Hi, new project for you. Public hospital groups are putting out tenders for a mobile UV disinfection robot. It drives itself into an empty room, lights everything around it with UV-C at 254 nm, and moves on. Bids get checked line by line, so I want numbers that we can prove. The hospitals' own technicians will change the lamps, in rooms with 2.7 m ceilings. Plan on 400 robots a year.

They need 20 W/m2 at 1 m, in every direction, for two hours on a charge. Reckon on a 24 V system and about 1.8 kW in all with the lamps lit, in rooms from 0 to 50 °C. It has to pass a 700 mm door opening, stay under 1,050 mm long and 1,900 mm high, and weigh no more than 160 kg. It should do at least 1.2 m/s in corridors, climb 5 percent ramps and cross door sills of 15 mm. It mustn't fall over when someone pushes it with 100 N at 1.5 m height. The lamps must go out when anybody comes near or hits stop, even if one switch in the lamp supply has failed. If it dies in a doorway, one person must be able to push it away. It charges at the docks that the hospitals already have: 24 V, 15 A, two contacts on the centreline, 91 and 139 mm above the floor.

We're a sheet-metal and plastics shop. Our moulding presses take nothing bigger than about 250 mm, and two fitters build each robot.

---

**Light first, because it sets the power and the height**

Low-pressure amalgam lamps turn roughly a third of their power into 254 nm. Eight lamps of 180 W draw 1,440 W and give about 480 W of UV-C. As an unshaded line source 0.92 m long, that is about 43 W/m2 at 1 m. Quartz, mirror and mast may then lose half. Four lamps would start at 21 W/m2, with nothing left for losses. Ten would use the whole 1.8 kW in the lamps alone. So I take eight.

A flat lamp bank on one side would have to turn to reach the whole room. I stand the lamps on a circle of 256 mm round an eight-sided mirror of polished aluminium, 212 mm across its flats, so each lamp has a flat behind it. A quartz sleeve protects each lamp. The core is a 100 x 3 mm aluminium tube with a welded flange at each end. A push of 100 N at 1.5 m bends its foot with 86 N m, and 86,000 / 21,500 mm3 is 4 MPa.

Lamps lift out upward with only the cap off. A lamp of 1,026 mm with 7 mm pins, raised clear of its seat at 1,640 mm, reaches about 2,675 mm. That fits under the 2.7 m ceiling with 25 mm to spare.

**Keeping two wheels on the floor under a tall tower**

Two driven wheels on one line let the robot turn on the spot, and four swivel casters, 125 mm across, carry the tower. With six rigid wheels, front casters on a 15 mm sill would lift the body at the drive wheels by 15 x 308 / 604 = 7.6 mm, and the robot would lose its grip. A free beam joining each front caster to its drive wheel would cure that. But the body would then tip forward about the beam's pivot, about 150 mm ahead of the centre of mass, where the casters give 300 mm.

So the casters are fixed to the chassis, and each drive wheel trails on a sprung rocker. It drops 10 mm and rises 18 mm, to rubber buffers. The spring's 150 N acts at 260 mm from the pivot and the wheel at 174 mm, which gives about 220 N. With the rocker's own weight, each wheel bears about 280 N.

The drive has to climb 5 percent (73 N), roll (about 29 N) and accelerate at 0.5 m/s2 (74 N). That is 176 N, or 5.5 N m at each 125 mm wheel. I buy a 250 W gearmotor of 15:1, rated 9 N m and 20 N m peak at the wheel. At 230 rpm it drives 1.5 m/s. The grip needed is 176 / 560 = 0.31.

If half the robot comes down on one drive wheel, 726 N acts 28.5 mm outside the gearbox face. The outer output bearing then takes 726 x 50.5 / 15 = 2.4 kN, and a ball bearing of 20 x 42 x 12 stands about 5 kN at rest. The same load stands 24.5 mm outside the middle of the rocker's web and twists it, so the web is 8 mm S355.

Each motor has a spring-applied brake. One knob at the rear pulls both brakes' levers through Bowden cables, so a dead robot can be pushed. A switch on it holds the drives off meanwhile.

**Frame and batteries**

The chassis is a welded tub of 3 mm S235, laser-cut and bent, with a shelf all round. Each caster is bolted under a 6 mm outrigger, boxed in by two gussets and the shelf. I estimate a knock at full speed on a sill at 2.5 kN upward, still to be tested.

Four lithium packs of 24 V and 50 Ah lie in parallel, each with its own fuse. Packs of 40 Ah would last 2.1 hours when new, and fall short of two once they had lost about 6 percent. Each pack has 70 cells of 5 Ah, 21 mm thick and 70 mm long. In two layers they fill 110 x 154 x 140 mm of a case of 120 x 250 x 170 mm, which leaves room for the protection board and fuse. I allow 9.4 kg a pack, which one fitter can lift. One rides in the tub and three on a 6 mm aluminium deck. A 5 mm steel bridge straddles those three and carries the tower on four posts.

**Lamps out, whatever fails**

Two laser scanners hang at opposite corners. Each sees 270 degrees, through a slot between the skirts and the covers above, at 190 mm height. They and the stop button reach the safety controller in two channels. It feeds two lamp contactors in series, each from its own output, so one welded contactor still leaves the other to open. Mirror contacts report a weld. Three presence sensors on the hood's collar share a single loop. I count them as an addition to the scanners, since one stuck sensor could go unnoticed.

The contactors feed a 2 kW inverter and four twin ballasts. About 1,680 W goes in and 1,440 W reaches the lamps, so 240 W stays as heat. Carrying that off at 10 K takes 0.02 m3/s, and two filtered 120 mm fans blow it over inverter and ballasts and out through the floor.

**Covers without big moulds**

The hood is some 580 mm wide, far beyond our moulding presses. Hand-laid fibreglass would tie up labour on every robot. I thermoform hood, rear cover, skirts, front panel, cap and tray from ABS and trim most of them on a router. They need draft and round edges, and their walls end at about 3 mm, the tray's at 1.8 mm. Paint shields the ABS from UV-C. The hood's collar has a bore of 306 mm that passes both lamp plates, 298 and 302 mm across, so with the cap off the hood lifts over the standing tower. The tablet's tray doubles as the hatch over fuses and battery plugs.

The block behind the dock contacts is small enough to mould, at 183 mm of 250 mm, in flame-retardant PC-ABS. It insulates two brass pads at 91 and 139 mm and sets two depth cameras at their slant.

**Wires and the order of building**

Motor leads have slack for the rockers' travel. Lamp leads are PTFE, and the tower unplugs at its foot. The power and signal harnesses pass the deck through grommets.

The tub is welded and coated first. Rockers, casters, skirts and scanners follow, then the carrier's electronics and the first battery. The deck comes with fuse block, lamp contactors and inverter already on it, then the other packs, bridge, ballasts, fans and rear cover. The tower goes on without glass. Only then are the batteries plugged into the fuse block's leads, when every terminal has its nut, and fuse block, busbar and isolator have their caps. The hood is lowered over the tower, and sleeves, lamps and cap come last.

**Check against the brief**

- Irradiance, 20 W/m2 at 1 m: to be tested. With half the light lost, the sum leaves 21.5 W/m2 from new lamps, so the test must go all round and also show at what age they need changing.
- Power, about 1.8 kW: met with the robot standing, at 1,680 W for the lamps and 5.5 A x 24 V = 132 W for the electronics, 1,812 W together. Driving on the level with the lamps lit takes some 40 W more at the wheels, plus the drives' losses.
- Two hours: 4,800 Wh / 1,812 W is 2.6 h, on new packs drained to the end. To be tested. Worn to 80 percent, the packs still hold 4 x 50 Ah x 24 V x 0.8 = 3,840 Wh, but that is only 2.1 h, so the test must also be run from an 80 percent charge.
- 0 to 50 °C: to be tested. In a 50 °C room the air inside reaches 60 °C, so all in it needs that rating, and packs above the usual 45 °C mustn't be charged.
- Size: met, at 605 mm wide (limit 700), 928 mm long over the brake knob (936 mm with it pulled, limit 1,050) and 1,710 mm high (limit 1,900).
- Mass: not shown yet. The estimate is about 148 kg of 160 kg without the wedges, so the first robot must be weighed.
- Speed: met, at 1.5 m/s for 1.2 m/s. Ramp: met, with 5.5 of 9 N m.
- Sill of 15 mm: the rockers have the travel, and the lowest metal beside the wheels clears it by 3.5 mm. From a standstill against the sill, the front casters need about 370 N, a grip of 0.66 and 11.6 N m a wheel. That is marginal, and the grip of 40.6 / 47.5 = 0.85 that the drive wheels need there can't be counted on. So the robot must take sills rolling, and back off for a run after a stop there. To be tested.
- Push of 100 N at 1.5 m: met by calculation. Sideways is worst, with the casters swung inward: 1,452 N x 157 mm / 1,500 mm = 152 N. A ramp and the body's own lean bring that to about 121 N. One side's casters already lift at about 93 N, so it rocks by some 2 degrees first. The height of the centre of mass, 355 mm, is an estimate. At 505 mm the ramp and the lean would cost 44 N instead of 31 N, and still leave 108 N. The first robot must pass a push test before release.
- Lamps out with one failed switch: met by the two contactors. The whole stop function is still to be tested.
- Pushing a dead robot: missed where it dies astride a sill, and to be tested elsewhere. It takes about 29 N on the level, plus the gearmotors' drag, which is to be measured. From a standstill against a 15 mm sill it takes some 370 N, and over 430 N at the drive wheels, so there it has to be rolled back first. That doesn't free a robot that dies astride the sill, so it must carry two rubber wedges, 15 mm high and 75 mm long, on folding handles that reach the wheels from its front or rear, since a 700 mm doorway leaves no room for an arm beside it. On them the drive wheels' load, which the springs raise to about 690 N at the top, adds only 690 N x 15 / 75 = 138 N. How the handles get past the casters, and where the wedges hang within reach from either end, has still to be worked out and tried. The brake knob is at the rear only, out of reach from the front in a blocked doorway, so a second one is needed there.
- Lamp change under 2.7 m: met, but with only 25 mm to spare and the lamp lifted straight up. Dock: met in height and current, but 200 Ah at 15 A takes over 13 hours even with the electronics off, and the 151 Ah of two hours' work about 10, so it is a night's charge. Its voltage isn't shown: seven cells in series need 7 x 4.2 = 29.4 V. The hospitals must tell us what their docks give, and below that we need a step-up charger.
- 400 a year with two fitters each: building time still to be worked out.

The model that follows doesn't yet have the wedges or the front brake knob, which must be there before the first delivery.

design.py (build123d, millimetres) builds the pieces and their assembly, and ends with product, the parts list, where each made piece names the folder of its shop programs. Part 1 of 4:

FILE: design.py
"""UV-C disinfection robot: a lamp tower and a hood on a six-wheeled carrier. It faces -y; its left side is +x."""
import math
from functools import cache

from build123d import *


SIDES = (1, -1)
UP, DOWN, AHEAD, ASTERN, LEFT, RIGHT = (0, 0, 1), (0, 0, -1), (0, -1, 0), (0, 1, 0), (1, 0, 0), (-1, 0, 0)
STANDING, HANGING = (Align.CENTER, Align.CENTER, Align.MIN), (Align.CENTER, Align.CENTER, Align.MAX)
CLEAR = {3: 3.4, 4: 4.5, 5: 5.5, 6: 6.6, 8: 9}  # ISO 273, medium
CLINCH = {4: 5.4, 5: 6.4, 6: 8.7}  # holes for self-clinching nuts
SUNK_HEAD = 13.44  # ISO 10642 M6
PITCH = {3: 0.5, 4: 0.7, 5: 0.8, 6: 1, 8: 1.25, 16: 1, 22: 1}

# Hood and rear cover: thermoformed ABS; their plan sizes hold at the lower rim
WALL = 3
DRAFT, RIM_Z = 5, 212
HOOD_HALF, HOOD_FRONT, HOOD_BACK, HOOD_CORNER = 284, -448, 322, 256
TOP_Z, TOP_SLOPE, SHOULDER_SLOPE = 588, 10, 25
TOP_HALF, TOP_FRONT, TOP_BACK, TOP_CORNER = 210, -372, 250, 178
COLLAR_Z, COLLAR_R, COLLAR_TAPER, COLLAR_BORE = 635, 156, 23, 306  # the bore passes both lamp plates, so the hood comes off with the tower standing
TRAY_W, TRAY_L, TRAY_R, TRAY_RIM, TRAY_Y, TRAY_DEPTH, TRAY_TAPER, TRAY_CONTACT = 234, 152, 26, 12, -280, 16, 25, (0, 38)
TRAY_WALL, TRAY_LAP, TRAY_GASKET_T, TRAY_GASKET_SQUEEZED, TRAY_SCREW_X, SEAL_T = 1.8, 8, 1.5, 1.1, 86, 1
BUTTON_X, BUTTON_Y, BUTTON_HOLE = 139, -308, 22.3  # IEC 60947-5-1 panel hole
STOP_DOWN, STOP_TRAVEL, LEGEND_D, LEGEND_T = 31, 4, 60, 1
EYE_TURN, EYE_W, EYE_H, EYE_Z, SMALL_HOLE = 9, 20, 32, 597, 16.2
SEAM, SEAM_R, SEAM_GAP = [(-40, RIM_Z), (-152, 478), (178, 556), (340, 556)], 42, 2
BACK_HALF, BACK_FRONT, BACK_Y, BACK_CORNER = 279, -165, 430, 56
BACK_TOP = SEAM[-1][1] - SEAM_GAP
BACK_WALL = 2.8  # the deepest draw
HATCH_HALF, HATCH_Y, HATCH_CORNER, COAMING_W, COAMING_H, TAPE_W, TAPE_T = 212, 250, 150, 10, 12, 9, 3
VENT_L, VENT_W, VENT_PITCH, VENTS, FILTER_MAT, MAT_T, GRILLE = 96, 8, 11, 9, (250, 110, 8), 4, (300, 134, 8)
BULGE_Z, BULGE_CORNER, BULGE_SLOPE, BULGE_RUN, BULGE_BLEND = 316, 62, 20, 120, 10
FRONT_BULGE = [(-22, -447), (301, -462), (280, -30), (-22, -30)]
REAR_BULGE = [(-20, 426), (-303, 459), (-274, 130), (-20, 130)]

# Skirts and front panel, under the slot that the scanners look through
SKIRT_LOW, SKIRT_TOP, SKIRT_BACK, SKIRT_DRAFT = 54, 181, 452, 2
SKIRT_NOSE, LEDGE_X, LEDGE_Y, SKIRT_GAP = -333, 236, 382, 1
SIDE_SKIRT_PLAN = ((304, SKIRT_BACK, 62), (180, SKIRT_BACK, 20), (180, -380, 20), (235, -380, 20), (286, -255, 330))  # x, y, corner radius
REAR_SKIRT_PLAN = ((270, SKIRT_BACK, 20), (-270, SKIRT_BACK, 20), (-270, 340, 20), (270, 340, 20))
ARCH_Y, ARCH_Z, ARCH_RISE, ARCH_R = -204, 148, 18, 36
NOSE_TIP, NOSE_SWEEP, NOSE_HALF, NOSE_EDGE, NOSE_ARCH_Z = -480, 23, 180, 170, 146
DOCK_Y, DOCK_HALF, DOCK_SPLAY = -423, 54, 16
SLIT_X, SLIT_Z, SLIT_W, SLITS = 60, 114, 12, [(21, 44), (-24, 36)]  # middle along the camera, length
PAD_Z, PAD_W, PAD_H, PAD_T, PAD_R, PAD_Y = (91, 139), 36, 18, 16, 4, -406
PAD_THREAD, PAD_NUT_H, LUG_T = 9, 4.7, 1

# Welded chassis: tub with motor arches, shelf all round, deck on top
SHEET, THIN, PLATE = 3, 2, 6
FLOOR_Z, CRADLE_Z, SHELF_Z, POST_D, POST_H, POST_THREAD = 50, 128, 214, 20, 95, 20
FLOOR_TOP, CRADLE_TOP, SHELF_TOP = FLOOR_Z + SHEET, CRADLE_Z + SHEET, SHELF_Z + SHEET
DECK_Z = SHELF_TOP + POST_H
DECK_TOP = DECK_Z + PLATE
TUB_X, NECK_X, TUB_Y, NECK_Y, END_Y, BAY_Y, WELD_LAND = 135, 75, 185, 245, 372, 150, 5
BULKHEAD_Y = END_Y + SHEET
ROOT_INSET, ROOT_FLARE, GUSSET_PITCH = 2, 50, 14  # each outrigger flares at its root, and makes a box with two gussets and the shelf
LIP_Z, ARM_W, FRONT_LIPS, REAR_LIPS = 66, 30, (283, 165, 416, 25), (291, 180, 447, 248)  # side lips' x and y, end lip's y and half width
MOTOR_ARCH_W, MOTOR_ARCH_Z, WALL_FLANGE = 112, CRADLE_Z, 32  # arch and cradle clear the gearmotor with the bump buffer squeezed to half
SHELF_HALF, SHELF_FRONT, SHELF_BACK, SHELF_CORNER = 273, -441, 423, 248
DECK_HALF, DECK_FRONT, DECK_BACK, DECK_CORNER = 245, -390, 412, 195
RAIL_X, RAIL_HALF, RAIL_LIP, RAIL_LEDGE, END_RAIL_HALF, END_RAIL_LEDGE = 225, 265, 248, 264, 140, 403
RAIL_Z = SKIRT_TOP - WALL
TAB_W, TAB_TOE, TAB_H, TAB_HOLE, HOOD_TAB_HOLE, DRIVER_WAY = 16, 8, 20, 19, 27, 13
STRIP_W, STRIP_H, STRIP_L, STRIP_Y, FRONT_STRIP_L = 10, 16, 530, 15, 240

# Running gear
WHEEL_D, WHEEL_W, WHEEL_X, WHEEL_Y, HUB_D, HUB_L = 125, 32, 222.5, 34, 113, 28
TREAD_KEY_D, TREAD_KEY_W = 116, 12  # a knurled rib that keys the tread to the hub
AXLE_Z = WHEEL_D / 2
AXLE_D, KEY_W, KEY_L, KEY_SUNK, KEYWAY_TO = 17, 5, 20, 3, 10.8  # DIN 6885 A 5 x 5
GEAR_D, GEAR_L, MOTOR_L, BRAKE_L, ENCODER_L, GEAR_SPIGOT, GEAR_PCD, GEAR_RATIO = 76, 62, 85, 23, 16, 50, 64, 15
PIVOT_Y, PIVOT_Z, PIVOT_D, PIVOT_PLAY, BUMP, DROOP = -140, 82, 20, 0.05, 6, -3.5  # the drive wheel rises 18 and drops 10; a sill of 15 takes 15 and 8
WEB_X, WEB_T, BUFFER_Y, BUFFER_D, BUFFER_H, BUFFER_NUT_H = 194, 8, 20, 20, 15, 4
BUMP_BUFFER_H = 10  # the upper buffers are short, and go hard before the gearmotor meets the chassis or the spring closes
WEB_MIDDLE = WEB_X + WEB_T / 2
SPRING_Y, SPRING_PAD_Z, SPRING_D, SPRING_WIRE, SPRING_COILS, SPRING_FREE = 120, 122, 45, 3.5, 10.5, 160  # 2 N/mm and 150 N, for 280 N on each drive wheel
CUP_D, CUP_T, CUP_SPIGOT, CUP_H = 48, 3, 36, 11  # the springs' seats
SPRING_L = SHELF_Z - SPRING_PAD_Z - 2 * CUP_T
REST_Z, REST_W, REST_SCREW_Z, REST_SCREW_PITCH = 62, 44, 84, 22  # the rockers' lower stops
BRAKE_D, LEVER_L, LEVER_PIVOT, LEVER_TURN, LEVER_SWING = 66, 75, 8, 75, 6
RELEASE_Z, RELEASE_D, RELEASE_IN, RELEASE_OUT, RELEASE_EARS, RELEASE_TRAVEL, RELEASE_WINDOW = 120, 26, 48, 76, 44, 8, 28
BOSS_D, BOSS_L, BOSS_SPIGOT, SLEEVE_D, SLEEVE_L, SLEEVE_STEP, SLEEVE_X = 40, 18, 30, 38, 56, 32, 155
BUSH_D, BUSH_L, BUSH_FLANGE, END_PLAY = 23, 20, 1.5, 0.5  # ISO 3547 flanged bush
BOSS_BORE, SET_SCREW = PIVOT_D + 0.2, 11
PIVOT_HALF = SLEEVE_X + SLEEVE_L + BUSH_FLANGE + END_PLAY
FRONT_CASTER, REAR_CASTER, CASTER_H, TRAIL, CASTER_PLATE, CASTER_HOLES = (203, -300), (188, 304), 156, 38, 70, 56

# Sensors and the front right corner
SCANNER_X, SCANNER_Y, SCANNER_Z, SCANNER_W, SCANNER_BACK, SCANNER_H = 233, 388, 154, 102, 54, 152  # scan plane at 190
SCANNER_HOLES = [(x, z) for x in (-30, 30) for z in (92, 114)]  # assumed
SCANNER_NOTCH = 98
CAMERA_L, CAMERA_W, CAMERA_HOLES, CAMERA_PORT, BLOCK_T, BLOCK_BOSS, MOULD_DRAFT = 90, 25, 45, -35, 12, 7, 2
CORNER, BUMPER_W, BUMPER_L, BUMPER_H, BUMPER_Z = (-208, -361), 70, 60, 56, 158
BUMPER_HOLLOW = (30, 30, 10)
STAY_W, STAY_HOLES = 40, [(-12, 20), (12, 20)]
KEYS_X, KEYS_Z = 16, 197

# Supply and lamp gear on the deck
BATTERY, BATTERY_PITCH, STRAP_W, STRAP_FOOT, FOAM_T, FOAM_SQUEEZED = (120, 250, 170), 127, 30, 23, 9, 6
GASKET_T, GASKET_W = 5, 5.5  # drawn at its free width, which the collar squeezes by a quarter
BRIDGE_X, BRIDGE_Y, BRIDGE_T, BRIDGE_FOOT, RIB_Y, RIB_H = 200, 140, 5, 236, 133, 70
BRIDGE_TOP = COLLAR_Z - GASKET_T - POST_H
WAY_PITCH, WAYS, BUS_X, BUS_Y, BUS_T, INSULATOR_H, FUSE_Y, FUSE_H = 32, 7, 32, -262, 5, 25, -325, 32
CONTACTOR_D, CONTACTOR_H, CONTACTOR_EARS, CONTACTOR_POLES, CONTACTOR_PITCH, LINK_W, LINK_T = 52, 55, 72, 28, 86, 20, 3
SWITCH_X, ISOLATOR_UP, ISOLATOR, BREAKER_UP, BREAKER = 188, 152, (64, 64, 40), 260, (36, 80, 46)
ISOLATOR_SCREWS, BREAKER_SCREWS, KNOB_D, TOGGLE = [(-22, 0), (22, 0)], [(0, -26), (0, 26)], 30, (14, 24)
RACK_Y, RACK_W, RACK_L = 262, 460, 214
FAN, FAN_T, FAN_HOLES, FAN_X, FAN_UP, FAN_PANEL_HALF, FAN_PANEL_UP = 120, 25, 105, 70, 190, 222, 320  # they blow filtered air in over ballasts and inverter
INLET_X, INLET_Y, INLET_Z, INLET_HOLE, INLET_WINDOW = 190, 412, 258, 24, 36  # D-size twist socket
INLET_HOLES = [(-9.5, 12), (9.5, -12)]
BOARD_T, STANDOFF_H, STANDOFF_D, BOARD_INSET, TIE_H = 1.6, 12, 4.2, 5, 5
POWER_BOARD, LAMP_BOARD = (84, 140), (124, 90)

# Tower
LAMPS, LAMP_RING, LAMP_D, LAMP_L, LAMP_BASE_D, LAMP_BASE_H, SPACER_Z = 8, 128, 19, 1026, 23, 52, 858
TOWER_Z, CROWN_Z, FOOT_PLATE_D, CROWN_PLATE_D = BRIDGE_TOP + POST_H, 1628, 298, 302
QUARTZ_D, QUARTZ_BORE, SEAT_D, SEAT_H, SEAT_SPIGOT, SEAT_FLOOR = 28, 25, 35, 11, 28, 2
RING_BORE, RING_CORD, RING_GROOVE_D, RING_GROOVE_W, RING_GROOVE_Z, END_FLOAT = 27.5, 2, 31.2, 3, 6.5, 2  # the rings grip the quartz sideways, and let the mast grow
SEAT_BORE, SEAT_CUP = LAMP_BASE_D + 0.6, QUARTZ_D + 1
SEAT_MOUTH, SEAT_LEAD_IN, KEEPER_EARS = QUARTZ_BORE + 0.5, 30, 48  # a lamp that slides down the sleeve's wall is led into the bore
MIRROR_FLATS, MIRROR_T, MIRROR_GAP = 212, 1, 0.5
MAST_D, MAST_WALL, MAST_SOCKET, FLANGE_T, FLANGE_PCD, POST_RING = 100, 3, 101, 8, 138, 130
MAST_H = CROWN_Z - TOWER_Z - PLATE
HOLDER_H, HOLDER_EARS = 22, 44  # G10q lamp holder
CAP_Z, CAP_R, CAP_TOP, CAP_SLOPE, CAP_CHAMFER, CAP_DRAFT = 1626, 157, 1691, 8, 18, 3

# Bought boxes: width, length, height, and their sockets (plug, place, way out); typical of their kind, not one maker's
BOXES = {
    "Computer": ((84, 150, 50), {"left camera": ("USB-A", (24, -75, 13), AHEAD), "right camera": ("USB-A", (-2, -75, 13), AHEAD), "safety": ("RJ45", (-27, -75, 15), AHEAD),
                                 "supply": ("Micro-Fit 2x3", (22, -75, 36), AHEAD), "lamp bus": ("JST PH 3", (-10, -75, 36), AHEAD), "front scans": ("JST XH 4", (-31, -75, 36), AHEAD),
                                 "router": ("RJ45", (-12, 75, 15), ASTERN), "drive bus": ("JST PH 3", (22, 75, 36), ASTERN), "rear scans": ("JST XH 4", (-5, 75, 36), ASTERN)}),
    "Router": ((70, 80, 28), {"computer": ("RJ45", (-12, -40, 15), AHEAD), "supply": ("JST XH 2", (35, -15, 18), LEFT)}),
    "Motor controller": ((140, 90, 35), {"left motor": ("MR60", (44, -45, 20), AHEAD), "right motor": ("MR60", (-44, -45, 20), AHEAD),
                                         "left encoder": ("Micro-Fit 2x4", (16, -45, 20), AHEAD), "right encoder": ("Micro-Fit 2x4", (-16, -45, 20), AHEAD),
                                         "supply": ("XT90", (70, 15, 20), LEFT), "logic": ("JST XH 2", (70, -30, 20), LEFT),
                                         "bus": ("JST PH 3", (-70, -25, 20), RIGHT), "safety": ("Micro-Fit 2x6", (-70, 10, 20), RIGHT)}),
    "Safety controller": ((110, 56, 60), {"front scanner": ("Micro-Fit 2x4", (55, -14, 46), LEFT), "supply": ("JST VH 2", (55, 14, 22), LEFT), "contactor": ("JST XH 4", (55, 14, 46), LEFT),
                                          "rear scanner": ("Micro-Fit 2x4", (-40, 28, 48), ASTERN), "drive": ("Micro-Fit 2x7", (-30, 28, 28), ASTERN), "computer": ("RJ45", (-55, 12, 20), RIGHT),
                                          "stop loop": ("Micro-Fit 2x5", (-55, 12, 46), RIGHT), "reset": ("JST PH 2", (-55, -16, 40), RIGHT)}),
    "Inverter": ((160, 266, 85), {"mains": ("pluggable 5.08 3", (80, 105, 45), LEFT)}),
    "Ballast": ((80, 176, 55), {"mains a": ("pluggable 5.08 3", (0, -70, 55), UP), "mains b": ("pluggable 5.08 3", (0, 70, 55), UP),
                                "lamp a": ("Mini-Fit 2x2", (0, -22, 55), UP), "lamp b": ("Mini-Fit 2x2", (0, 22, 55), UP), "status": ("JST PH 2", (30, 0, 55), UP)}),
}
SOCKET_FACE = {"USB-A": (17, 9), "RJ45": (17, 15), "MR60": (22, 11), "XT90": (24, 13), "pluggable": (18, 16), "Mini-Fit": (13, 13), "Micro-Fit": (16, 10), "JST": (14, 10),
               **{f"Micro-Fit 2x{columns}": (3 * columns + 4, 10) for columns in (5, 6, 7)}}
SOCKET_PROUD, BOX_FLANGE, INVERTER_POLES = 2, 12, [(55, -148, CONTACTOR_H), (-45, -148, CONTACTOR_H)]
INVERTER_EARTH = (-30, 148, 30)


def tan(degrees):
    return math.tan(math.radians(degrees))


def cos(degrees):
    return math.cos(math.radians(degrees))


def sin(degrees):
    return math.sin(math.radians(degrees))


def facing(origin, z_dir, x_dir=None):
    return Plane(origin=origin, x_dir=x_dir, z_dir=z_dir).location


def four(x, y, about=(0, 0)):
    return [(about[0] + a * x, about[1] + b * y) for a in SIDES for b in SIDES]


def ring(radius, angles):
    """Points at angles from dead ahead toward the left."""
    return [(radius * sin(a), -radius * cos(a)) for a in angles]


def on(place, points, z=0):
    return [place * Pos(x, y, z) for x, y in points]


def level(points, z, way=UP):
    return [facing((x, y, z), way, LEFT) for x, y in points]


def plan(places):
    return [(p.position.X, p.position.Y) for p in places]


def box_feet(name):
    width, length, _ = BOXES[name][0]
    return four(width / 2 - 7, (length + BOX_FLANGE) / 2 + 1)


def board_holes(size):
    return four(size[0] / 2 - BOARD_INSET, size[1] / 2 - BOARD_INSET)


def inside(half, z):
    """Where the inner face of hood or rear cover lies at a height."""
    return half - WALL / cos(DRAFT) - (z - RIM_Z) * tan(DRAFT)


def swung(y, z, angle):
    """The point of a rocker that comes to this place when the rocker has turned so far."""
    y, z = y - PIVOT_Y, z - PIVOT_Z
    return PIVOT_Y + y * cos(angle) + z * sin(angle), PIVOT_Z + z * cos(angle) - y * sin(angle)


# Faces of the covers
FLIP = Rot(180, 0, 0)
TOP_PLANE = Plane((0, 0, TOP_Z), LEFT, (0, -sin(TOP_SLOPE), cos(TOP_SLOPE)))
BACK_PLANE = Plane((0, inside(BACK_Y, RIM_Z), RIM_Z), RIGHT, (0, cos(DRAFT), sin(DRAFT)))
STOP_AT = TOP_PLANE.location * Pos(0, TOP_FRONT) * Rot(SHOULDER_SLOPE, 0, 0) * Pos(0, -STOP_DOWN)
BUTTONS_AT = on(TOP_PLANE.location, [(s * BUTTON_X, BUTTON_Y) for s in SIDES])
EYES_AT = [Rot(0, 0, k * EYE_TURN) * Pos(0, -COLLAR_R - (COLLAR_Z - EYE_Z) * tan(COLLAR_TAPER), EYE_Z) * Rot(90 - COLLAR_TAPER, 0, 0) for k in (1, 0, -1)]
TRAY_AT = TOP_PLANE.location * Pos(0, TRAY_Y, TRAY_WALL + TRAY_GASKET_SQUEEZED) * Rot(0, 180, 0)
TRAY_SCREWS, CONTACT_AT = [(s * TRAY_SCREW_X, 0) for s in SIDES], TRAY_AT * Pos(*TRAY_CONTACT, TRAY_DEPTH) * FLIP
TRAY_SEALS_AT = [p * FLIP for p in on(TRAY_AT, TRAY_SCREWS, TRAY_DEPTH)]

# Where things stand
DRIVES_AT = [facing((s * WEB_X, WHEEL_Y, AXLE_Z), (s, 0, 0), UP) for s in SIDES]
HUB_OUT = WHEEL_X - WHEEL_W / 2 - WEB_X
WHEELS_AT = [p * Pos(0, 0, HUB_OUT) for p in DRIVES_AT]
PIVOTS_AT = [facing((0, PIVOT_Y, PIVOT_Z), (s, 0, 0), UP) for s in SIDES]
SPRINGS = [(s * WEB_MIDDLE, SPRING_Y) for s in SIDES]
CUPS_AT = level(SPRINGS, SPRING_PAD_Z) + level(SPRINGS, SHELF_Z, DOWN)
RESTS_AT, REST_SCREWS = [Pos(0, SPRING_Y) * Rot(0, 0, 90 - 90 * s) for s in SIDES], [(s * REST_SCREW_PITCH / 2, REST_SCREW_Z) for s in SIDES]
BRAKES_AT = [p * Pos(0, 0, -GEAR_L - MOTOR_L - BRAKE_L) * Rot(0, 0, -s * LEVER_TURN) for p, s in zip(DRIVES_AT, SIDES)]
RELEASE_AT, RELEASE_SCREWS = facing((0, BULKHEAD_Y, RELEASE_Z), ASTERN, LEFT), [(s * RELEASE_EARS / 2, 0) for s in SIDES]
CASTERS_AT = [Pos(s * x, y, CASTER_H) for x, y in (FRONT_CASTER, REAR_CASTER) for s in SIDES]
OUTRIGGERS_AT = [p * Rot(0, 0, 90 - 90 * s) * (Pos(0, 0, PLATE) * FLIP if s * p.position.Y < 0 else Pos()) for p, s in zip(CASTERS_AT, 2 * SIDES)]
GUSSETS_AT = [facing((s * NECK_X, y - math.copysign(inboard, y), CASTER_H + PLATE), (0, -s, 0), (s, 0, 0))
              for inboard in (0, GUSSET_PITCH) for _, y in (FRONT_CASTER, REAR_CASTER) for s in SIDES]
CASTER_AXLE = facing((0, TRAIL, AXLE_Z - CASTER_H), LEFT)
SCANNERS_AT = [Pos(s * SCANNER_X, -s * SCANNER_Y, SCANNER_Z) * Rot(0, 0, 135 - 90 * s) for s in SIDES]
BLOCK_AT = facing((0, -BULKHEAD_Y, 0), AHEAD, LEFT)
CAMERA_SEATS = [Pos(s * SLIT_X, SLIT_Z) * Rot(0, 0, -s * DOCK_SPLAY) for s in SIDES]
CAMERAS_AT = [BLOCK_AT * p * Pos(0, 0, BLOCK_T) for p in CAMERA_SEATS]
PADS_AT = [facing((0, PAD_Y, z), ASTERN, LEFT) for z in PAD_Z]
PAD_SPOTS, PAD_SEAT = [(0, z) for z in PAD_Z], -PAD_Y - BULKHEAD_Y
PAD_GRIP = PAD_SEAT + BLOCK_BOSS
CORNER_AT = Pos(*CORNER) * Rot(0, 0, -45)
BUMPER_AT = CORNER_AT * facing((0, 0, BUMPER_Z), AHEAD, LEFT)
KEYS_AT = [CORNER_AT * facing((s * KEYS_X, 0, KEYS_Z), AHEAD, LEFT) for s in SIDES]
BATTERIES_AT = [Pos(0, 0, CRADLE_TOP), *[Pos(k * BATTERY_PITCH, 0, DECK_TOP) for k in (1, 0, -1)]]
RACK_TOP = DECK_TOP + POST_H + PLATE
BOXES_AT = {"Computer": [Pos(-182, -20, SHELF_TOP)], "Router": [Pos(-182, 225, SHELF_TOP)], "Motor controller": [Pos(0, 300, SHELF_TOP)],
            "Safety controller": [Pos(0, -272, SHELF_TOP)], "Inverter": [Pos(-85, RACK_Y, DECK_TOP) * Rot(0, 0, 90)],
            "Ballast": [Pos(x, y, RACK_TOP) * Rot(0, 0, 90) for x, y in four(125, 43, (0, RACK_Y))]}
LINK_AT = Pos(196, 263, DECK_TOP + CONTACTOR_H)
CONTACTORS_AT = [Pos(180, 205, SHELF_TOP), *[LINK_AT * Pos(0, -s * CONTACTOR_PITCH / 2, -CONTACTOR_H) for s in SIDES]]
WAY_X = [(k - (WAYS - 1) / 2) * WAY_PITCH for k in range(WAYS)]
BUS_FEET = [(s * (WAY_X[-1] - WAY_PITCH / 2), 0) for s in SIDES]
FUSE_FEET, FUSE_MAINS = [(WAY_X[0] - 24, 0), (WAY_X[-1] + WAY_PITCH + 24, 0)], [(WAY_X[-1] + WAY_PITCH + 2, s * 13) for s in SIDES]
BUS_AT, FUSES_AT = Pos(BUS_X, BUS_Y, DECK_TOP + INSULATOR_H), Pos(BUS_X - WAY_PITCH / 2, FUSE_Y, DECK_TOP)  # the plus leads pass between the minus studs
POWER_BOARD_AT, LAMP_BOARD_AT = Pos(186, -20, SHELF_Z + STANDOFF_H), Pos(0, 0, BRIDGE_TOP - BRIDGE_T + STANDOFF_H)
FAN_SPOTS, COVER_SPOTS = [(s * FAN_X, FAN_UP) for s in SIDES], four(GRILLE[0] / 2 - 8, GRILLE[1] / 2 - 8, (0, FAN_UP))
FANS_AT = [p * FLIP for p in on(BACK_PLANE.location, FAN_SPOTS, -SHEET)]
ISOLATOR_SPOT, BREAKER_SPOT = (-SWITCH_X, ISOLATOR_UP), (SWITCH_X, BREAKER_UP)
ISOLATOR_AT, BREAKER_AT = on(BACK_PLANE.location, [ISOLATOR_SPOT, BREAKER_SPOT], -SHEET)
INLET_AT = facing((INLET_X, INLET_Y, INLET_Z), ASTERN, RIGHT)
LAMPS_AT = [Rot(0, 0, k * 360 / LAMPS) * Pos(0, -LAMP_RING, TOWER_Z) for k in range(LAMPS)]
SEATS_AT = [p * Pos(0, 0, PLATE) for p in LAMPS_AT] + [p * Pos(0, 0, 2 * PLATE + MAST_H) * FLIP for p in LAMPS_AT]
KEEPERS_AT, FLANGES_AT = [p * FLIP for p in SEATS_AT[LAMPS:]], [Pos(0, 0, TOWER_Z + PLATE), Pos(0, 0, CROWN_Z) * FLIP]
FACETS = [Rot(0, 0, (k + 1) * 360 / LAMPS) * facing((0, MIRROR_T - MIRROR_FLATS / 2, FLANGE_T / 2), AHEAD, LEFT) for k in range(LAMPS)]
REAR_TABS_AT = [Pos(s * inside(BACK_HALF, SHELF_TOP), y, SHELF_TOP) * Rot(0, 0, 90 - 90 * s) for s in SIDES for y in (-125, 110)]
HOOD_TAB_Y, BULGE_FLANK = -186, Vector(FRONT_BULGE[1]) - Vector(FRONT_BULGE[2])
BULGE_SPLAY = math.degrees(math.atan2(BULGE_FLANK.X, -BULGE_FLANK.Y))
HOOD_TABS_AT = [Pos(inside(FRONT_BULGE[2][0] + (FRONT_BULGE[2][1] - HOOD_TAB_Y) * tan(BULGE_SPLAY), SHELF_TOP), HOOD_TAB_Y, SHELF_TOP) * Rot(0, 0, BULGE_SPLAY),
                Pos(-inside(HOOD_HALF, SHELF_TOP), HOOD_TAB_Y, SHELF_TOP) * Rot(0, 0, 180),
                Pos(HOOD_CORNER - HOOD_HALF, HOOD_FRONT + HOOD_CORNER, SHELF_TOP) * Rot(0, 0, -107) * Pos(inside(HOOD_CORNER, SHELF_TOP) - 0.15, 0)]
CAP_TABS_AT = [Rot(0, 0, a - 90) * Pos(CAP_R - WALL - (CROWN_Z + PLATE - CAP_Z) * tan(CAP_DRAFT) - 0.2, 0, CROWN_Z + PLATE) for a in (67.5, 157.5, -157.5, -67.5)]
CARRIER_BOXES = ("Computer", "Router", "Motor controller", "Safety controller")

# Sockets and leads of bought parts, in their own frames
MOTOR_LEADS, FUSE_STUD, LAMP_PINS = (-96, -118), 14, four(4, 3.2)
SCANNER_PORT, SCAN_DATA_PORT = (facing((x, SCANNER_BACK + 4, SCANNER_H - 16), ASTERN, LEFT) for x in (0, 24))
ISOLATOR_POLES = [facing((s * 16, ISOLATOR[1] / 2, -26), ASTERN, LEFT) for s in SIDES]
BATTERY_PORT = facing((36, -BATTERY[1] / 2 - SOCKET_PROUD, 125), AHEAD, LEFT)
COIL_PORT = facing((-CONTACTOR_D / 2 - 2, 0, 30), RIGHT, ASTERN)

# Hole patterns
PINS, HOOD_SCREWS = plan(p * Pos(-TAB_HOLE, 0) for p in REAR_TABS_AT), plan(p * Pos(-HOOD_TAB_HOLE, 0) for p in HOOD_TABS_AT)
HOOD_SCREW_WAYS = [(RAIL_LEDGE - 9, s * HOOD_TAB_Y) for s in SIDES]
CAP_SCREWS = plan(p * Pos(-TAB_HOLE, 0) for p in CAP_TABS_AT)
BUFFERS = [(s * WEB_MIDDLE, BUFFER_Y) for s in SIDES]
DECK_POSTS, RACK_POSTS, TOWER_POSTS = four(100, 365), four(150, 96, (0, RACK_Y)), ring(POST_RING, (22.5, 112.5, 202.5, 292.5))
DECK_SCREWS = [(s * (TUB_X - 21), y) for s in SIDES for y in (-105, 0, 105)]
RAIL_SCREWS = [(s * (RAIL_LIP - 7), y) for s in SIDES for y in (-160, 160)]
SKIRT_SCREWS = [(s * (RAIL_LEDGE - 9), y) for s in SIDES for y in (-230, 0, 230)]
END_SCREWS, END_RAIL_SCREWS = [(s * 120, END_RAIL_LEDGE - 10) for s in SIDES], [(s * 50, 201) for s in SIDES]
BLOCK_SCREWS, CORNER_SCREWS, BUMPER_SCREWS = four(34, 51, (0, 112)), [(0, 13), (0, 27)], [(-22, 0), (22, 0)]
BRACKET_FEET = [(s * 16, SCANNER_BACK + 24) for s in SIDES]
STRAP_FEET = [(0, s * (BATTERY[1] / 2 + STRAP_FOOT - 7)) for s in SIDES]
EARTH_SCREWS, CHASSIS_EARTH, TOWER_EARTH = [(x, 166) for x in (-190, -115, -80, -215)], (-205, 150), (-52, 78)
STAY_SCREWS = plan(on(OUTRIGGERS_AT[1], STAY_HOLES))
CONTACTOR_FEET = [(s * CONTACTOR_EARS / 2, 0) for s in SIDES]
BRIDGE_SCREWS = [(s * (BRIDGE_FOOT - 12), y) for s in SIDES for y in (-115, 0, 115)]
FAN_PANEL_SCREWS, INLET_FEET = [(s * 150, 388) for s in SIDES], [(INLET_X + s * 21, INLET_Y - 20) for s in SIDES]
GEAR_SCREWS, MAST_SCREWS = ring(GEAR_PCD / 2, (45, 135, 225, 315)), ring(FLANGE_PCD / 2, range(0, 360, 60))
MAST_DOWELS, DOWEL_TIGHT, DOWEL_SLIP = ring(FLANGE_PCD / 2, (90, 270)), 5.97, 6.1
CASTER_SCREWS, FAN_SCREWS, HOLDER_SCREWS = four(CASTER_HOLES / 2, CASTER_HOLES / 2), four(FAN_HOLES / 2, FAN_HOLES / 2), [(s * HOLDER_EARS / 2, 0) for s in SIDES]
KEEPER_SCREWS = [(s * KEEPER_EARS / 2, 0) for s in SIDES]
SHELF_NUTS = {4: INLET_FEET + plan(q for name in CARRIER_BOXES for q in on(BOXES_AT[name][0], box_feet(name))),
              5: [CHASSIS_EARTH, *plan(on(CONTACTORS_AT[0], CONTACTOR_FEET) + [q for p in SCANNERS_AT for q in on(p, BRACKET_FEET)])], 6: BUFFERS}
GROMMET_HOLE, NOSE_HOLE, KEYS_HOLE = 56, 44, 24
DECK_GROMMETS, NOSE_WAY, KEYS_WAY = [(-40, -182), (72, -196), (-160, -186)], (0, -341), (-168, -321)
STRIP_X = SHELF_HALF - 1 - STRIP_W / 2
STRIP_LEADS = [(STRIP_X - 1, -208), (1 - STRIP_X, -208), (15, SHELF_FRONT + 7)]


def holes(points, diameter):
    with Locations(*points):
        Circle(diameter / 2, mode=Mode.SUBTRACT)


def round_off(sketch, point, radius):
    fillet(sketch.vertices().sort_by_distance((*point, 0))[0], radius)


def bent_strip(line, thickness):
    """The section of a sheet folded along a middle line, with an inside radius of one thickness."""
    points = [Vector(p) for p in line]
    ways = [(b - a).normalized() for a, b in zip(points, points[1:])]
    pairs = list(zip(ways[:1] + ways, ways + ways[-1:]))
    mitres = [Vector(-a.Y - b.Y, a.X + b.X) * (thickness / 2 / (1 + a.dot(b))) for a, b in pairs]
    with BuildSketch() as strip:
        Polygon(*[p - m for p, m in zip(points, mitres)], *[p + m for p, m in zip(points, mitres)][::-1], align=None)
        for p, m, (a, b) in list(zip(points, mitres, pairs))[1:-1]:
            inward = m * math.copysign(1, a.cross(b).Z)
            round_off(strip, tuple(p + inward)[:2], thickness)
            round_off(strip, tuple(p - inward)[:2], 2 * thickness)
    return strip.sketch


def turned(*outline):
    """Revolves an outline of (radius, z) about z."""
    with BuildSketch(Plane.XZ) as half:
        Polygon(*outline, align=None)
    revolve(half.sketch, Axis.Z)


# Covers


def lying_in(edges, plane):
    return [e for e in edges if all(abs(plane.to_local_coords(e @ u).Z) < 0.01 for u in (0, 0.3, 0.6, 1))]


def creases(part, above):
    """The sharp edges of a body that lie above a height."""
    beside = {}
    for face in part.faces():
        for edge in face.edges():
            beside.setdefault(edge, []).append(face)
    return [e for e, f in beside.items() if len(f) == 2 and (e @ 0.5).Z > above and f[0].normal_at(e @ 0.5).dot(f[1].normal_at(e @ 0.5)) < 0.99]


def inset_outline(corners, by, radius):
    with BuildSketch() as outline:
        Polygon(*corners, align=None)
        if by:
            offset(amount=-by, kind=Kind.INTERSECTION)
        round_off(outline, corners[1], radius)
    return outline.sketch


def bulge_form(corners, inset, foot):
    """The swelling over a scanner: a drafted corner under a sloping ledge."""
    ledge = BULGE_Z - inset * (cos(DRAFT) - sin(BULGE_SLOPE)) / cos(DRAFT + BULGE_SLOPE)
    with BuildPart() as form:
        for z, run in ((foot, 0), (ledge, 0), (ledge, BULGE_RUN)):
            drawn_in = inset / cos(DRAFT) + (z - RIM_Z) * tan(DRAFT)
            far = [(x - math.copysign(run, corners[1][0]), y - math.copysign(run, corners[1][1])) for x, y in corners]
            with BuildSketch(Plane.XY.offset(z + run * tan(BULGE_SLOPE))):
                add(inset_outline(far, drawn_in, BULGE_CORNER - drawn_in))
        loft(ruled=True)
        fillet(ShapeList(lying_in(form.edges(), Plane.XY.offset(ledge))).sort_by_distance((*corners[1], ledge))[:3], 8 - inset)
    return form.part


def bulge_root(cover):
    return [e for e in creases(cover, RIM_Z + 1) if (e @ 0.5).Z < BULGE_Z + BULGE_RUN * tan(BULGE_SLOPE)]


@cache
def hood_form(inset, foot):
    """The hood as a solid, inset under its skin: oval wall, shoulder, sloping top, collar and scanner bulge."""
    grow = (RIM_Z - foot) * tan(DRAFT) - inset / cos(DRAFT)
    top, depth = TOP_PLANE.offset(-inset), 520
    spread = depth / tan(SHOULDER_SLOPE) - inset * tan(SHOULDER_SLOPE / 2)
    with BuildPart() as form:
        with BuildSketch(Plane.XY.offset(foot)), Locations((0, (HOOD_FRONT + HOOD_BACK) / 2)):
            RectangleRounded(2 * (HOOD_HALF + grow), HOOD_BACK - HOOD_FRONT + 2 * grow, HOOD_CORNER + grow)
        extrude(amount=depth, taper=DRAFT)
        with BuildSketch(top.offset(-depth)), Locations((0, (TOP_FRONT + TOP_BACK) / 2)):
            RectangleRounded(2 * (TOP_HALF + spread), TOP_BACK - TOP_FRONT + 2 * spread, TOP_CORNER + spread)
        extrude(amount=depth, taper=90 - SHOULDER_SLOPE, mode=Mode.INTERSECT)
        fillet(creases(form.part, BULGE_Z), 14 - inset)
        collar_r, rise = COLLAR_R - inset * tan(45 - COLLAR_TAPER / 2), 100
        with Locations(Pos(0, 0, COLLAR_Z - inset - rise / 2) * Rot(0, 0, 90)):
            Cone(collar_r + rise * tan(COLLAR_TAPER), collar_r, rise)
        fillet([e for e in lying_in(form.edges(), top) if e.geom_type == GeomType.ELLIPSE], 8 + inset)
        fillet(lying_in(form.edges(), Plane.XY.offset(COLLAR_Z - inset)), 7 - inset)
        add(bulge_form(FRONT_BULGE, inset, foot))
        fillet(bulge_root(form.part), BULGE_BLEND + inset)
    return form.part


def seam_sketch():
    """All that lies behind and under the hood's stepped edge, seen from the side."""
    with BuildSketch() as side:
        Polygon(*SEAM[::-1], (SEAM[0][0], 100), (SEAM[-1][0], 100), align=None)
        round_off(side, SEAM[1], SEAM_R)
    return side.sketch


def hood_openings():
    """The collar's bore, and the service hatch under the tablet tray, seen from above."""
    with BuildSketch() as openings:
        Circle(COLLAR_BORE / 2)
        with Locations((0, TRAY_Y * cos(TOP_SLOPE))):
            RectangleRounded(TRAY_W - 2 * TRAY_LAP, round((TRAY_L - 2 * TRAY_LAP) * cos(TOP_SLOPE)), TRAY_R - TRAY_LAP)
    return openings.sketch


def make_hood():
    with BuildPart() as hood:
        add(hood_form(0, RIM_Z))
        add(hood_form(WALL, RIM_Z - 20), mode=Mode.SUBTRACT)
        with BuildSketch(Plane.YZ):
            add(seam_sketch())
        extrude(amount=400, both=True, mode=Mode.SUBTRACT)
        with BuildSketch(Plane.XY.offset(COLLAR_Z)):
            add(hood_openings())
        extrude(amount=-130, mode=Mode.SUBTRACT)
        with BuildSketch(*BUTTONS_AT, STOP_AT):
            Circle(BUTTON_HOLE / 2)
        with BuildSketch(*EYES_AT):
            Circle(SMALL_HOLE / 2)
        extrude(amount=10, both=True, mode=Mode.SUBTRACT)
    return hood.part


def tray_outline(inset):
    with BuildSketch() as outline:
        RectangleRounded(TRAY_W - 2 * inset, TRAY_L - 2 * inset, TRAY_R - inset)
    return outline.sketch


def tray_form(grow):
    """The tray's pocket, upside down on the slab of its rim."""
    with BuildPart() as form:
        with BuildSketch(Plane.XY.offset(grow)):
            add(tray_outline(0))
        extrude(amount=-10)
        with BuildSketch(Plane.XY.offset(grow)):
            add(tray_outline(TRAY_RIM - grow * tan(45 - TRAY_TAPER / 2)))
        extrude(amount=TRAY_DEPTH, taper=TRAY_TAPER)
        fillet(form.edges().group_by(Axis.Z)[-1], 3 + grow)
        fillet(form.faces().filter_by(Plane.XY).sort_by(Axis.Z)[1].inner_wires()[0].edges(), 5 - grow)
    return form.part


def make_tablet_tray():
    """Also the service hatch: two screws free it, and the fuses and battery plugs lie under it."""
    with BuildPart() as tray:
        add(tray_form(TRAY_WALL))
        add(tray_form(0), mode=Mode.SUBTRACT)
        bore(TRAY_SCREWS, TRAY_DEPTH, CLEAR[5])
        bore([TRAY_CONTACT], TRAY_DEPTH, SMALL_HOLE)
    return tray.part


def make_tray_gasket():
    with BuildPart() as gasket:
        with BuildSketch():
            add(tray_outline(1))
            add(tray_outline(TRAY_LAP - 1), mode=Mode.SUBTRACT)
        extrude(amount=TRAY_GASKET_T)
    return gasket.part


def make_tray_tab():
    """Bonded under the hood; the tray's floor is screwed down on its step"""
    step, under_hood, under_tray = TRAY_W / 2 - TRAY_LAP, TRAY_WALL + TRAY_GASKET_SQUEEZED + WALL + THIN / 2, TRAY_DEPTH + TRAY_WALL + THIN / 2
    with BuildPart() as tab:
        with BuildSketch(Plane.XZ):
            add(bent_strip([(step + 28, under_hood), (step, under_hood), (step, under_tray), (TRAY_SCREW_X - TAB_TOE, under_tray)], THIN))
        extrude(amount=TAB_W / 2, both=True)
        bore(TRAY_SCREWS[:1], under_tray, CLINCH[4])
    return tab.part


def hatch_sketch(grow=0):
    with BuildSketch() as hatch, Locations((0, HATCH_Y + grow)):
        Rectangle(2 * (HATCH_HALF + grow), HATCH_Y - BACK_FRONT + 20 + 2 * grow, align=(Align.CENTER, Align.MAX))
        fillet(hatch.vertices().group_by(Axis.Y)[-1], HATCH_CORNER + grow)
    return hatch.sketch


def diving_block(outline, foot, under):
    """A drafted block whose top lies so far under the rear cover's: level behind, and diving under the hood in front."""
    (y0, z0), (y1, z1) = SEAM[1:3]
    with BuildPart() as block:
        with BuildSketch(Plane.XY.offset(foot)):
            add(outline)
        extrude(amount=BACK_TOP - under - foot, taper=DRAFT)
        split(bisect_by=Plane((0, y1, BACK_TOP), LEFT, (0, z0 - z1, y1 - y0)).offset(-under), keep=Keep.BOTTOM)
        fillet(block.edges().filter_by(Axis.X).sort_by_distance((0, y1, BACK_TOP))[0], 200 - under)
    return block.part


@cache
def rear_cover_form(inset, foot):
    """A drafted box with the bulge over the rear scanner. Under the hood, a coaming keeps spills from the hatch."""
    grow = (RIM_Z - foot) * tan(DRAFT) - inset / cos(DRAFT)
    front, root = BACK_FRONT - BACK_CORNER - 40, BACK_TOP - 110
    with BuildSketch() as rim, Locations((0, (front + BACK_Y) / 2)):
        RectangleRounded(2 * (BACK_HALF + grow), BACK_Y - front + 2 * grow, BACK_CORNER + grow)
    with BuildPart() as coaming:
        add(diving_block(hatch_sketch(COAMING_W + (BACK_TOP + COAMING_H - root) * tan(DRAFT) - inset / cos(DRAFT)), root, inset - COAMING_H))
        fillet([e for e in creases(coaming.part, root + 1) if (e @ 0.5).Y > BACK_FRONT], 6 - inset)
    with BuildPart() as form:
        add(diving_block(rim.sketch, foot, inset))
        fillet(creases(form.part, BULGE_Z), 9 - inset)
        add(coaming.part)
        fillet([e for e in creases(form.part, BULGE_Z) if (e @ 0.5).Y > BACK_FRONT], 5 + inset)
        add(bulge_form(REAR_BULGE, inset, foot))
        fillet(bulge_root(form.part), BULGE_BLEND + inset)
    return form.part


def vent_sketch():
    """The slots before both fans"""
    with BuildSketch() as vents, Locations(*FAN_SPOTS), GridLocations(0, VENT_PITCH, 1, VENTS):
        SlotOverall(VENT_L, VENT_W)
    return vents.sketch


def rear_windows():
    """For the filter mat, the charger's socket, the isolator and the breaker, seen from the front"""
    mat, isolator, breaker = ((p.position.X, round(p.position.Z)) for p in on(BACK_PLANE.location, [(0, FAN_UP), ISOLATOR_SPOT, BREAKER_SPOT]))
    with BuildSketch() as windows:
        with Locations(mat):
            RectangleRounded(FILTER_MAT[0] + 2, FILTER_MAT[1] + 2, FILTER_MAT[2] + 1)
        with Locations((INLET_X, INLET_Z)):
            Circle(INLET_WINDOW / 2)
        with Locations(isolator):
            Circle(ISOLATOR[0] / 2)
        with Locations(breaker):
            RectangleRounded(BREAKER[0], BREAKER[1] + 12, 8)
    return windows.sketch


def make_rear_cover():
    with BuildPart() as cover:
        add(rear_cover_form(WALL - BACK_WALL, RIM_Z))
        add(rear_cover_form(WALL, RIM_Z - 20), mode=Mode.SUBTRACT)
        split(bisect_by=Plane((0, BACK_FRONT, 0), z_dir=ASTERN))
        with BuildSketch(Plane.XY.offset(BACK_TOP)):
            add(hatch_sketch())
        extrude(amount=100, both=True, mode=Mode.SUBTRACT)
        with BuildSketch(Plane.XZ.offset(-BACK_Y)):
            add(rear_windows())
        extrude(amount=50, mode=Mode.SUBTRACT)
        with BuildSketch(BACK_PLANE), Locations(*COVER_SPOTS):
            Circle(CLEAR[5] / 2)
        extrude(amount=10, both=True, mode=Mode.SUBTRACT)
    return cover.part


def make_filter_mat():
    with BuildPart() as mat:
        with BuildSketch():
            RectangleRounded(*FILTER_MAT)
        extrude(amount=MAT_T)
    return mat.part


def make_filter_grille():
    """Holds the mat in the rear cover's window; it is changed from outside"""
    with BuildPart() as grille:
        with BuildSketch():
            with Locations((0, FAN_UP)):
                RectangleRounded(*GRILLE)
            add(vent_sketch(), mode=Mode.SUBTRACT)
            holes(COVER_SPOTS, CLEAR[4])
        extrude(amount=THIN)
    return grille.part


@cache
def skirt_form(inset, foot, outline):
    """The drafted block that a skirt is trimmed from."""
    with BuildPart() as form:
        with BuildSketch(Plane.XY.offset(foot)) as base:
            Polygon(*[(x, y) for x, y, _ in outline], align=None)
            for x, y, radius in outline:
                round_off(base, (x, y), radius)
            offset(amount=(SKIRT_LOW - foot) * tan(SKIRT_DRAFT) - inset)
        extrude(amount=SKIRT_TOP - inset - foot, taper=SKIRT_DRAFT)
        fillet(form.edges().group_by(Axis.Z)[-1], 8 - inset)
    return form.part


def skirt_shell(outline):
    with BuildPart() as shell:
        add(skirt_form(0, SKIRT_LOW - 10, outline))
        add(skirt_form(WALL, SKIRT_LOW - 20, outline), mode=Mode.SUBTRACT)
        split(bisect_by=Plane.XY.offset(SKIRT_LOW))
    return shell.part


def pierce_ledge(points, diameter):
    with Locations(*[(x, y, SKIRT_TOP) for x, y in points]):
        Cylinder(diameter / 2, 12, mode=Mode.SUBTRACT)


def arch_sketch():
    with BuildSketch() as arch:
        Polygon((ARCH_Y, 0), (ARCH_Y, ARCH_Z), (SKIRT_NOSE - 10, ARCH_Z + ARCH_RISE), (SKIRT_NOSE - 10, 0), align=None)
        round_off(arch, (ARCH_Y, ARCH_Z), ARCH_R)
    return arch.sketch


@cache
def make_left_skirt():
    with BuildPart() as skirt:
        add(skirt_shell(SIDE_SKIRT_PLAN))
        with Locations((LEDGE_X, SKIRT_NOSE)):
            Box(100, 900, RIM_Z, align=Align.MIN, mode=Mode.INTERSECT)
        with BuildSketch(Plane.YZ):
            add(arch_sketch())
        extrude(amount=400, dir=LEFT, mode=Mode.SUBTRACT)
        pierce_ledge(SKIRT_SCREWS, CLEAR[5])
        pierce_ledge(HOOD_SCREW_WAYS[:1], DRIVER_WAY)
    return skirt.part


def make_right_skirt():
    with BuildPart() as skirt:
        add(make_left_skirt())
        mirror(about=Plane.YZ, mode=Mode.REPLACE)
        pierce_ledge(plan(SCANNERS_AT[1:]), SCANNER_NOTCH)
    return skirt.part


def make_rear_skirt():
    with BuildPart() as skirt:
        add(skirt_shell(REAR_SKIRT_PLAN))
        with Locations((0, LEDGE_Y)):
            Box(2 * (LEDGE_X - SKIRT_GAP), 100, RIM_Z, align=(Align.CENTER, Align.MIN, Align.MIN), mode=Mode.INTERSECT)
        pierce_ledge(plan(SCANNERS_AT[1:]), SCANNER_NOTCH)
        pierce_ledge(END_SCREWS, CLEAR[5])
        with Locations(RELEASE_AT):
            Cylinder(RELEASE_WINDOW / 2, 100, align=STANDING, mode=Mode.SUBTRACT)
    return skirt.part

@cache
def front_panel_form(inset, foot):
    """The prow: two swept-back cheeks, and between them a recess for the dock that widens upward."""
    with BuildPart() as form:
        for z in (foot, SKIRT_TOP - inset):
            back = (z - SKIRT_LOW) * tan(SKIRT_DRAFT)
            half = DOCK_HALF + (z - SKIRT_LOW) * tan(DOCK_SPLAY) + inset * tan(22.5)
            floor = DOCK_Y + z * tan(SKIRT_DRAFT) + inset
            tip = NOSE_TIP + back + inset / cos(NOSE_SWEEP)
            ridge = (floor + half - tip) / (1 + tan(NOSE_SWEEP))
            end = NOSE_HALF + 25 - back - inset
            side = [(half, floor), (ridge, floor + half - ridge), (end, tip + end * tan(NOSE_SWEEP)), (end, 45 - LEDGE_Y - back - inset)]
            with BuildSketch(Plane.XY.offset(z)) as section:
                Polygon(*side, *[(-x, y) for x, y in side[::-1]], align=None)
                for (x, y), radius in zip(side, (4 + inset, 12 - inset, 14 - inset, 14 - inset)):
                    for s in SIDES:
                        round_off(section, (s * x, y), radius)
        loft(ruled=True)
        fillet(form.edges().group_by(Axis.Z)[-1], 7 - inset)
    return form.part


def dock_sketch():
    """Camera slits and the windows of the charging pads."""
    with BuildSketch() as windows:
        for along, length in SLITS:
            with Locations(*[p * Pos(0, along) for p in CAMERA_SEATS]):
                SlotOverall(length, SLIT_W, rotation=90)
        with Locations(*[(0, z) for z in PAD_Z]):
            RectangleRounded(PAD_W + 2, PAD_H + 2, PAD_R + 1)
    return windows.sketch


def nose_arch_sketch():
    with BuildSketch() as arches, Locations(*[(s * (NOSE_EDGE + 20), NOSE_ARCH_Z / 2) for s in SIDES]):
        RectangleRounded(40, NOSE_ARCH_Z, 14)
    return arches.sketch


def make_front_panel():
    with BuildPart() as panel:
        add(front_panel_form(0, SKIRT_LOW - 10))
        add(front_panel_form(WALL, SKIRT_LOW - 20), mode=Mode.SUBTRACT)
        with Locations((0, -LEDGE_Y, SKIRT_LOW)):
            Box(2 * NOSE_HALF, 100, 150, align=(Align.CENTER, Align.MAX, Align.MIN), mode=Mode.INTERSECT)
        with BuildSketch(Plane.XZ):
            add([nose_arch_sketch(), dock_sketch()])
        extrude(amount=-NOSE_TIP, mode=Mode.SUBTRACT)
        pierce_ledge([(x, -y) for x, y in END_SCREWS], CLEAR[5])
        pierce_ledge(HOOD_SCREWS[2:], DRIVER_WAY)
    return panel.part


@cache
def cap_form(inset, foot):
    """A drum whose chamfered top falls toward the front."""
    top = Plane((0, 0, CAP_TOP), LEFT, (0, -sin(CAP_SLOPE), cos(CAP_SLOPE))).offset(-inset)
    foot_r, top_r, rise = CAP_R - inset + (CAP_Z - foot) * tan(CAP_DRAFT), CAP_R - CAP_CHAMFER - inset * tan(22.5), 140
    with BuildPart() as form:
        with Locations(Pos(0, 0, foot + rise / 2) * Rot(0, 0, 90)):
            Cone(foot_r, foot_r - rise * tan(CAP_DRAFT), rise)
        with Locations(top.location * Pos(0, 0, -rise / 2) * Rot(0, 0, 90)):
            Cone(top_r + rise, top_r, rise, mode=Mode.INTERSECT)
        fillet(creases(form.part, CAP_Z + 5), 14 - inset)
    return form.part


def make_cap():
    with BuildPart() as cap:
        add(cap_form(0, CAP_Z))
        add(cap_form(WALL, CAP_Z - 20), mode=Mode.SUBTRACT)
    return cap.part


def bonded_tab(lean, hole, reach=TAB_HOLE):
    with BuildPart() as tab:
        with BuildSketch(Plane.XZ):
            back = SHEET / 2 / cos(lean)
            add(bent_strip([(-reach - TAB_TOE, SHEET / 2), (-back - SHEET / 2 * tan(lean), SHEET / 2), (-back - TAB_H * tan(lean), TAB_H)], SHEET))
        extrude(amount=TAB_W / 2, both=True)
        bore([(-reach, 0)], 0, hole)
    return tab.part


def make_cover_tab():  # stands on the shelf over a stud; four screws hold the rear cover to the fan panel
    return bonded_tab(DRAFT, 7.5)


def make_hood_tab():  # screwed to the shelf from below
    return bonded_tab(DRAFT, CLINCH[4], HOOD_TAB_HOLE)


def make_cap_tab():
    return bonded_tab(CAP_DRAFT, CLINCH[4])


def make_bumper_plate():
    with BuildPart() as plate:
        with BuildSketch():
            RectangleRounded(BUMPER_W - 10, BUMPER_H - 10, 17)
            RectangleRounded(*BUMPER_HOLLOW, mode=Mode.SUBTRACT)
            holes(BUMPER_SCREWS, 4)
        extrude(amount=PLATE)
    return plate.part


def bumper_form():
    with BuildPart() as form:
        with BuildSketch():
            RectangleRounded(BUMPER_W, BUMPER_H, 22)
        extrude(amount=BUMPER_L, taper=1)
        fillet(form.edges().group_by(Axis.Z)[-1], 20)
    return form.part


def make_corner_bumper():
    """A rubber buffer, vulcanised onto its plate, for the corner that has no scanner."""
    with BuildPart() as bumper:
        add(bumper_form())
        add(make_bumper_plate(), mode=Mode.SUBTRACT)
        bore(BUMPER_SCREWS, 0, 4, PLATE + 2)
        with BuildSketch(Plane.XY.offset(PLATE)) as hollow:
            RectangleRounded(*BUMPER_HOLLOW)
        extrude(amount=BUMPER_L - PLATE - 12, taper=1, mode=Mode.SUBTRACT)
        extrude(hollow.sketch, amount=-PLATE, mode=Mode.SUBTRACT)
    return bumper.part


def make_corner_bracket():
    """Hangs under the shelf with the bumper and the power and reset buttons."""
    top = SHELF_Z - THIN / 2
    with BuildPart() as bracket:
        with BuildSketch(Plane.YZ):
            add(bent_strip([(THIN / 2, BUMPER_Z - 21), (THIN / 2, top), (CORNER_SCREWS[1][1] + 7, top)], THIN))
        extrude(amount=KEYS_X + 13, both=True)
        fillet(bracket.edges().filter_by(Axis.Y).group_by(Axis.Z)[0], 14)
        bore(CORNER_SCREWS, top, CLINCH[4])
        with BuildSketch(Plane.XZ):
            with Locations(*[(s * KEYS_X, KEYS_Z) for s in SIDES]):
                Circle(SMALL_HOLE / 2)
            with Locations((0, BUMPER_Z)), Locations(*BUMPER_SCREWS):
                Circle(CLEAR[4] / 2)
        extrude(amount=-THIN, mode=Mode.SUBTRACT)
    return bracket.part


def make_corner_stay():
    """Takes a knock on the bumper to the caster's outrigger"""
    with BuildPart() as stay:
        with BuildSketch():
            with Locations((-FRONT_CASTER[0], STAY_SCREWS[0][1] + 9)):
                RectangleRounded(STAY_W, 100, 3, align=(Align.CENTER, Align.MAX))
            with Locations(CORNER_AT * Pos(0, THIN)):
                Rectangle(STAY_W + 8, 100, align=(Align.CENTER, Align.MIN), mode=Mode.INTERSECT)
            holes(STAY_SCREWS, CLEAR[5])
        extrude(amount=SHEET)
    return stay.part


# Chassis


def bore(points, z, diameter, reach=8):
    """Upright holes that reach so far up and down from a height."""
    with Locations(*[(x, y, z) for x, y in points]):
        Cylinder(diameter / 2, 2 * reach, mode=Mode.SUBTRACT)


@cache
def make_left_wall():
    wide, narrow = TUB_X - SHEET / 2, NECK_X - SHEET / 2
    half = [(wide, TUB_Y), (narrow, NECK_Y), (narrow, END_Y)]
    with BuildPart() as wall:
        with BuildSketch(Plane.XY.offset(FLOOR_TOP)):
            add(bent_strip([(x, -y) for x, y in half[::-1]] + half, SHEET))
        extrude(amount=SHELF_Z - FLOOR_TOP)
        with BuildSketch(Plane.XZ):
            add(bent_strip([(wide, SHELF_Z), (wide, DECK_Z - SHEET / 2), (TUB_X - WALL_FLANGE, DECK_Z - SHEET / 2)], SHEET))
        extrude(amount=BAY_Y - 20, both=True)
        with BuildSketch(Plane.YZ):
            with Locations((WHEEL_Y, 0)):
                RectangleRounded(MOTOR_ARCH_W, 2 * MOTOR_ARCH_Z, 32)
            with Locations((PIVOT_Y, PIVOT_Z)):
                Circle(BOSS_SPIGOT / 2 + 0.15)
            with Locations((SPRING_Y, 0)), Locations(*REST_SCREWS):
                Circle(CLINCH[6] / 2)
            with Locations(*[(s * 58, (SHELF_TOP + DECK_Z) / 2 - 4) for s in SIDES]):
                RectangleRounded(84, 44, 14)
        extrude(amount=TUB_X, mode=Mode.SUBTRACT)
        bore(DECK_SCREWS, DECK_Z, CLINCH[6])
    return wall.part


def make_right_wall():
    with BuildPart() as wall:
        add(make_left_wall())
        mirror(about=Plane.YZ, mode=Mode.REPLACE)
    return wall.part


def floor_plate(start, side, arm, end, end_half):
    """From the motor arch to one end of the tub, with slots that let the cooling air out. Three arms end in lips that back the skirts' lower edges."""
    wide, narrow, near, far = TUB_X + WELD_LAND, NECK_X + WELD_LAND, arm - ARM_W / 2, arm + ARM_W / 2
    half = [(wide, start), (wide, near), (wide + 20, near), (wide + 20, far), (wide + TUB_Y + 2 - far, far), (narrow, NECK_Y + 2), (narrow, end - ARM_W),
            (end_half, end - ARM_W), (end_half, end - 10)]
    with BuildPart() as floor:
        with BuildSketch():
            Polygon(*half, *[(-x, y) for x, y in half[::-1]], align=None)
            fillet(vertices(), 3)
            with Locations((0, NECK_Y + 20)), GridLocations(0, 18, 1, 8):
                SlotOverall(110, 8, mode=Mode.SUBTRACT)
        extrude(amount=SHEET)
        for plane, root, tip, width in ((Plane.YZ, end - 20, end - SHEET / 2, 2 * end_half), *[(Plane.XZ.offset(-arm), s * wide, s * (side - SHEET / 2), ARM_W) for s in SIDES]):
            with BuildSketch(plane):
                add(bent_strip([(root, SHEET / 2), (tip, SHEET / 2), (tip, LIP_Z - FLOOR_Z)], SHEET))
            extrude(amount=width / 2, both=True)
    return floor.part


def make_front_floor():
    return floor_plate(MOTOR_ARCH_W / 2 - WHEEL_Y, *FRONT_LIPS)


def make_rear_floor():  # it starts behind the brake levers, whose cables are hooked in from below
    return floor_plate(WHEEL_Y + LEVER_L + 26, *REAR_LIPS)


def bulkhead(docks):
    with BuildPart() as plate:
        with BuildSketch():
            with Locations((0, (FLOOR_TOP + SHELF_Z) / 2)):
                Rectangle(2 * (NECK_X + 2), SHELF_Z - FLOOR_TOP)
            holes(END_RAIL_SCREWS, CLINCH[4])
            if docks:
                with Locations((0, SLIT_Z - 2)):
                    RectangleRounded(124, 86, 8, mode=Mode.SUBTRACT)
                holes(BLOCK_SCREWS, CLINCH[4])
            else:
                holes([(0, RELEASE_Z)], RELEASE_D + 1)
                holes([(x, RELEASE_Z) for x, _ in RELEASE_SCREWS], CLINCH[4])
        extrude(amount=SHEET)
    return plate.part


def make_front_bulkhead():
    return bulkhead(True)


def make_rear_bulkhead():
    return bulkhead(False)


def make_battery_cradle():
    with BuildPart() as cradle:
        with BuildSketch():
            Rectangle(2 * (TUB_X - SHEET), 2 * BAY_Y + 6)
            with Locations(*[(s * 89, WHEEL_Y + 4) for s in SIDES]):
                RectangleRounded(54, 64, 12, mode=Mode.SUBTRACT)
            holes(STRAP_FEET, CLINCH[5])
        extrude(amount=SHEET)
    return cradle.part
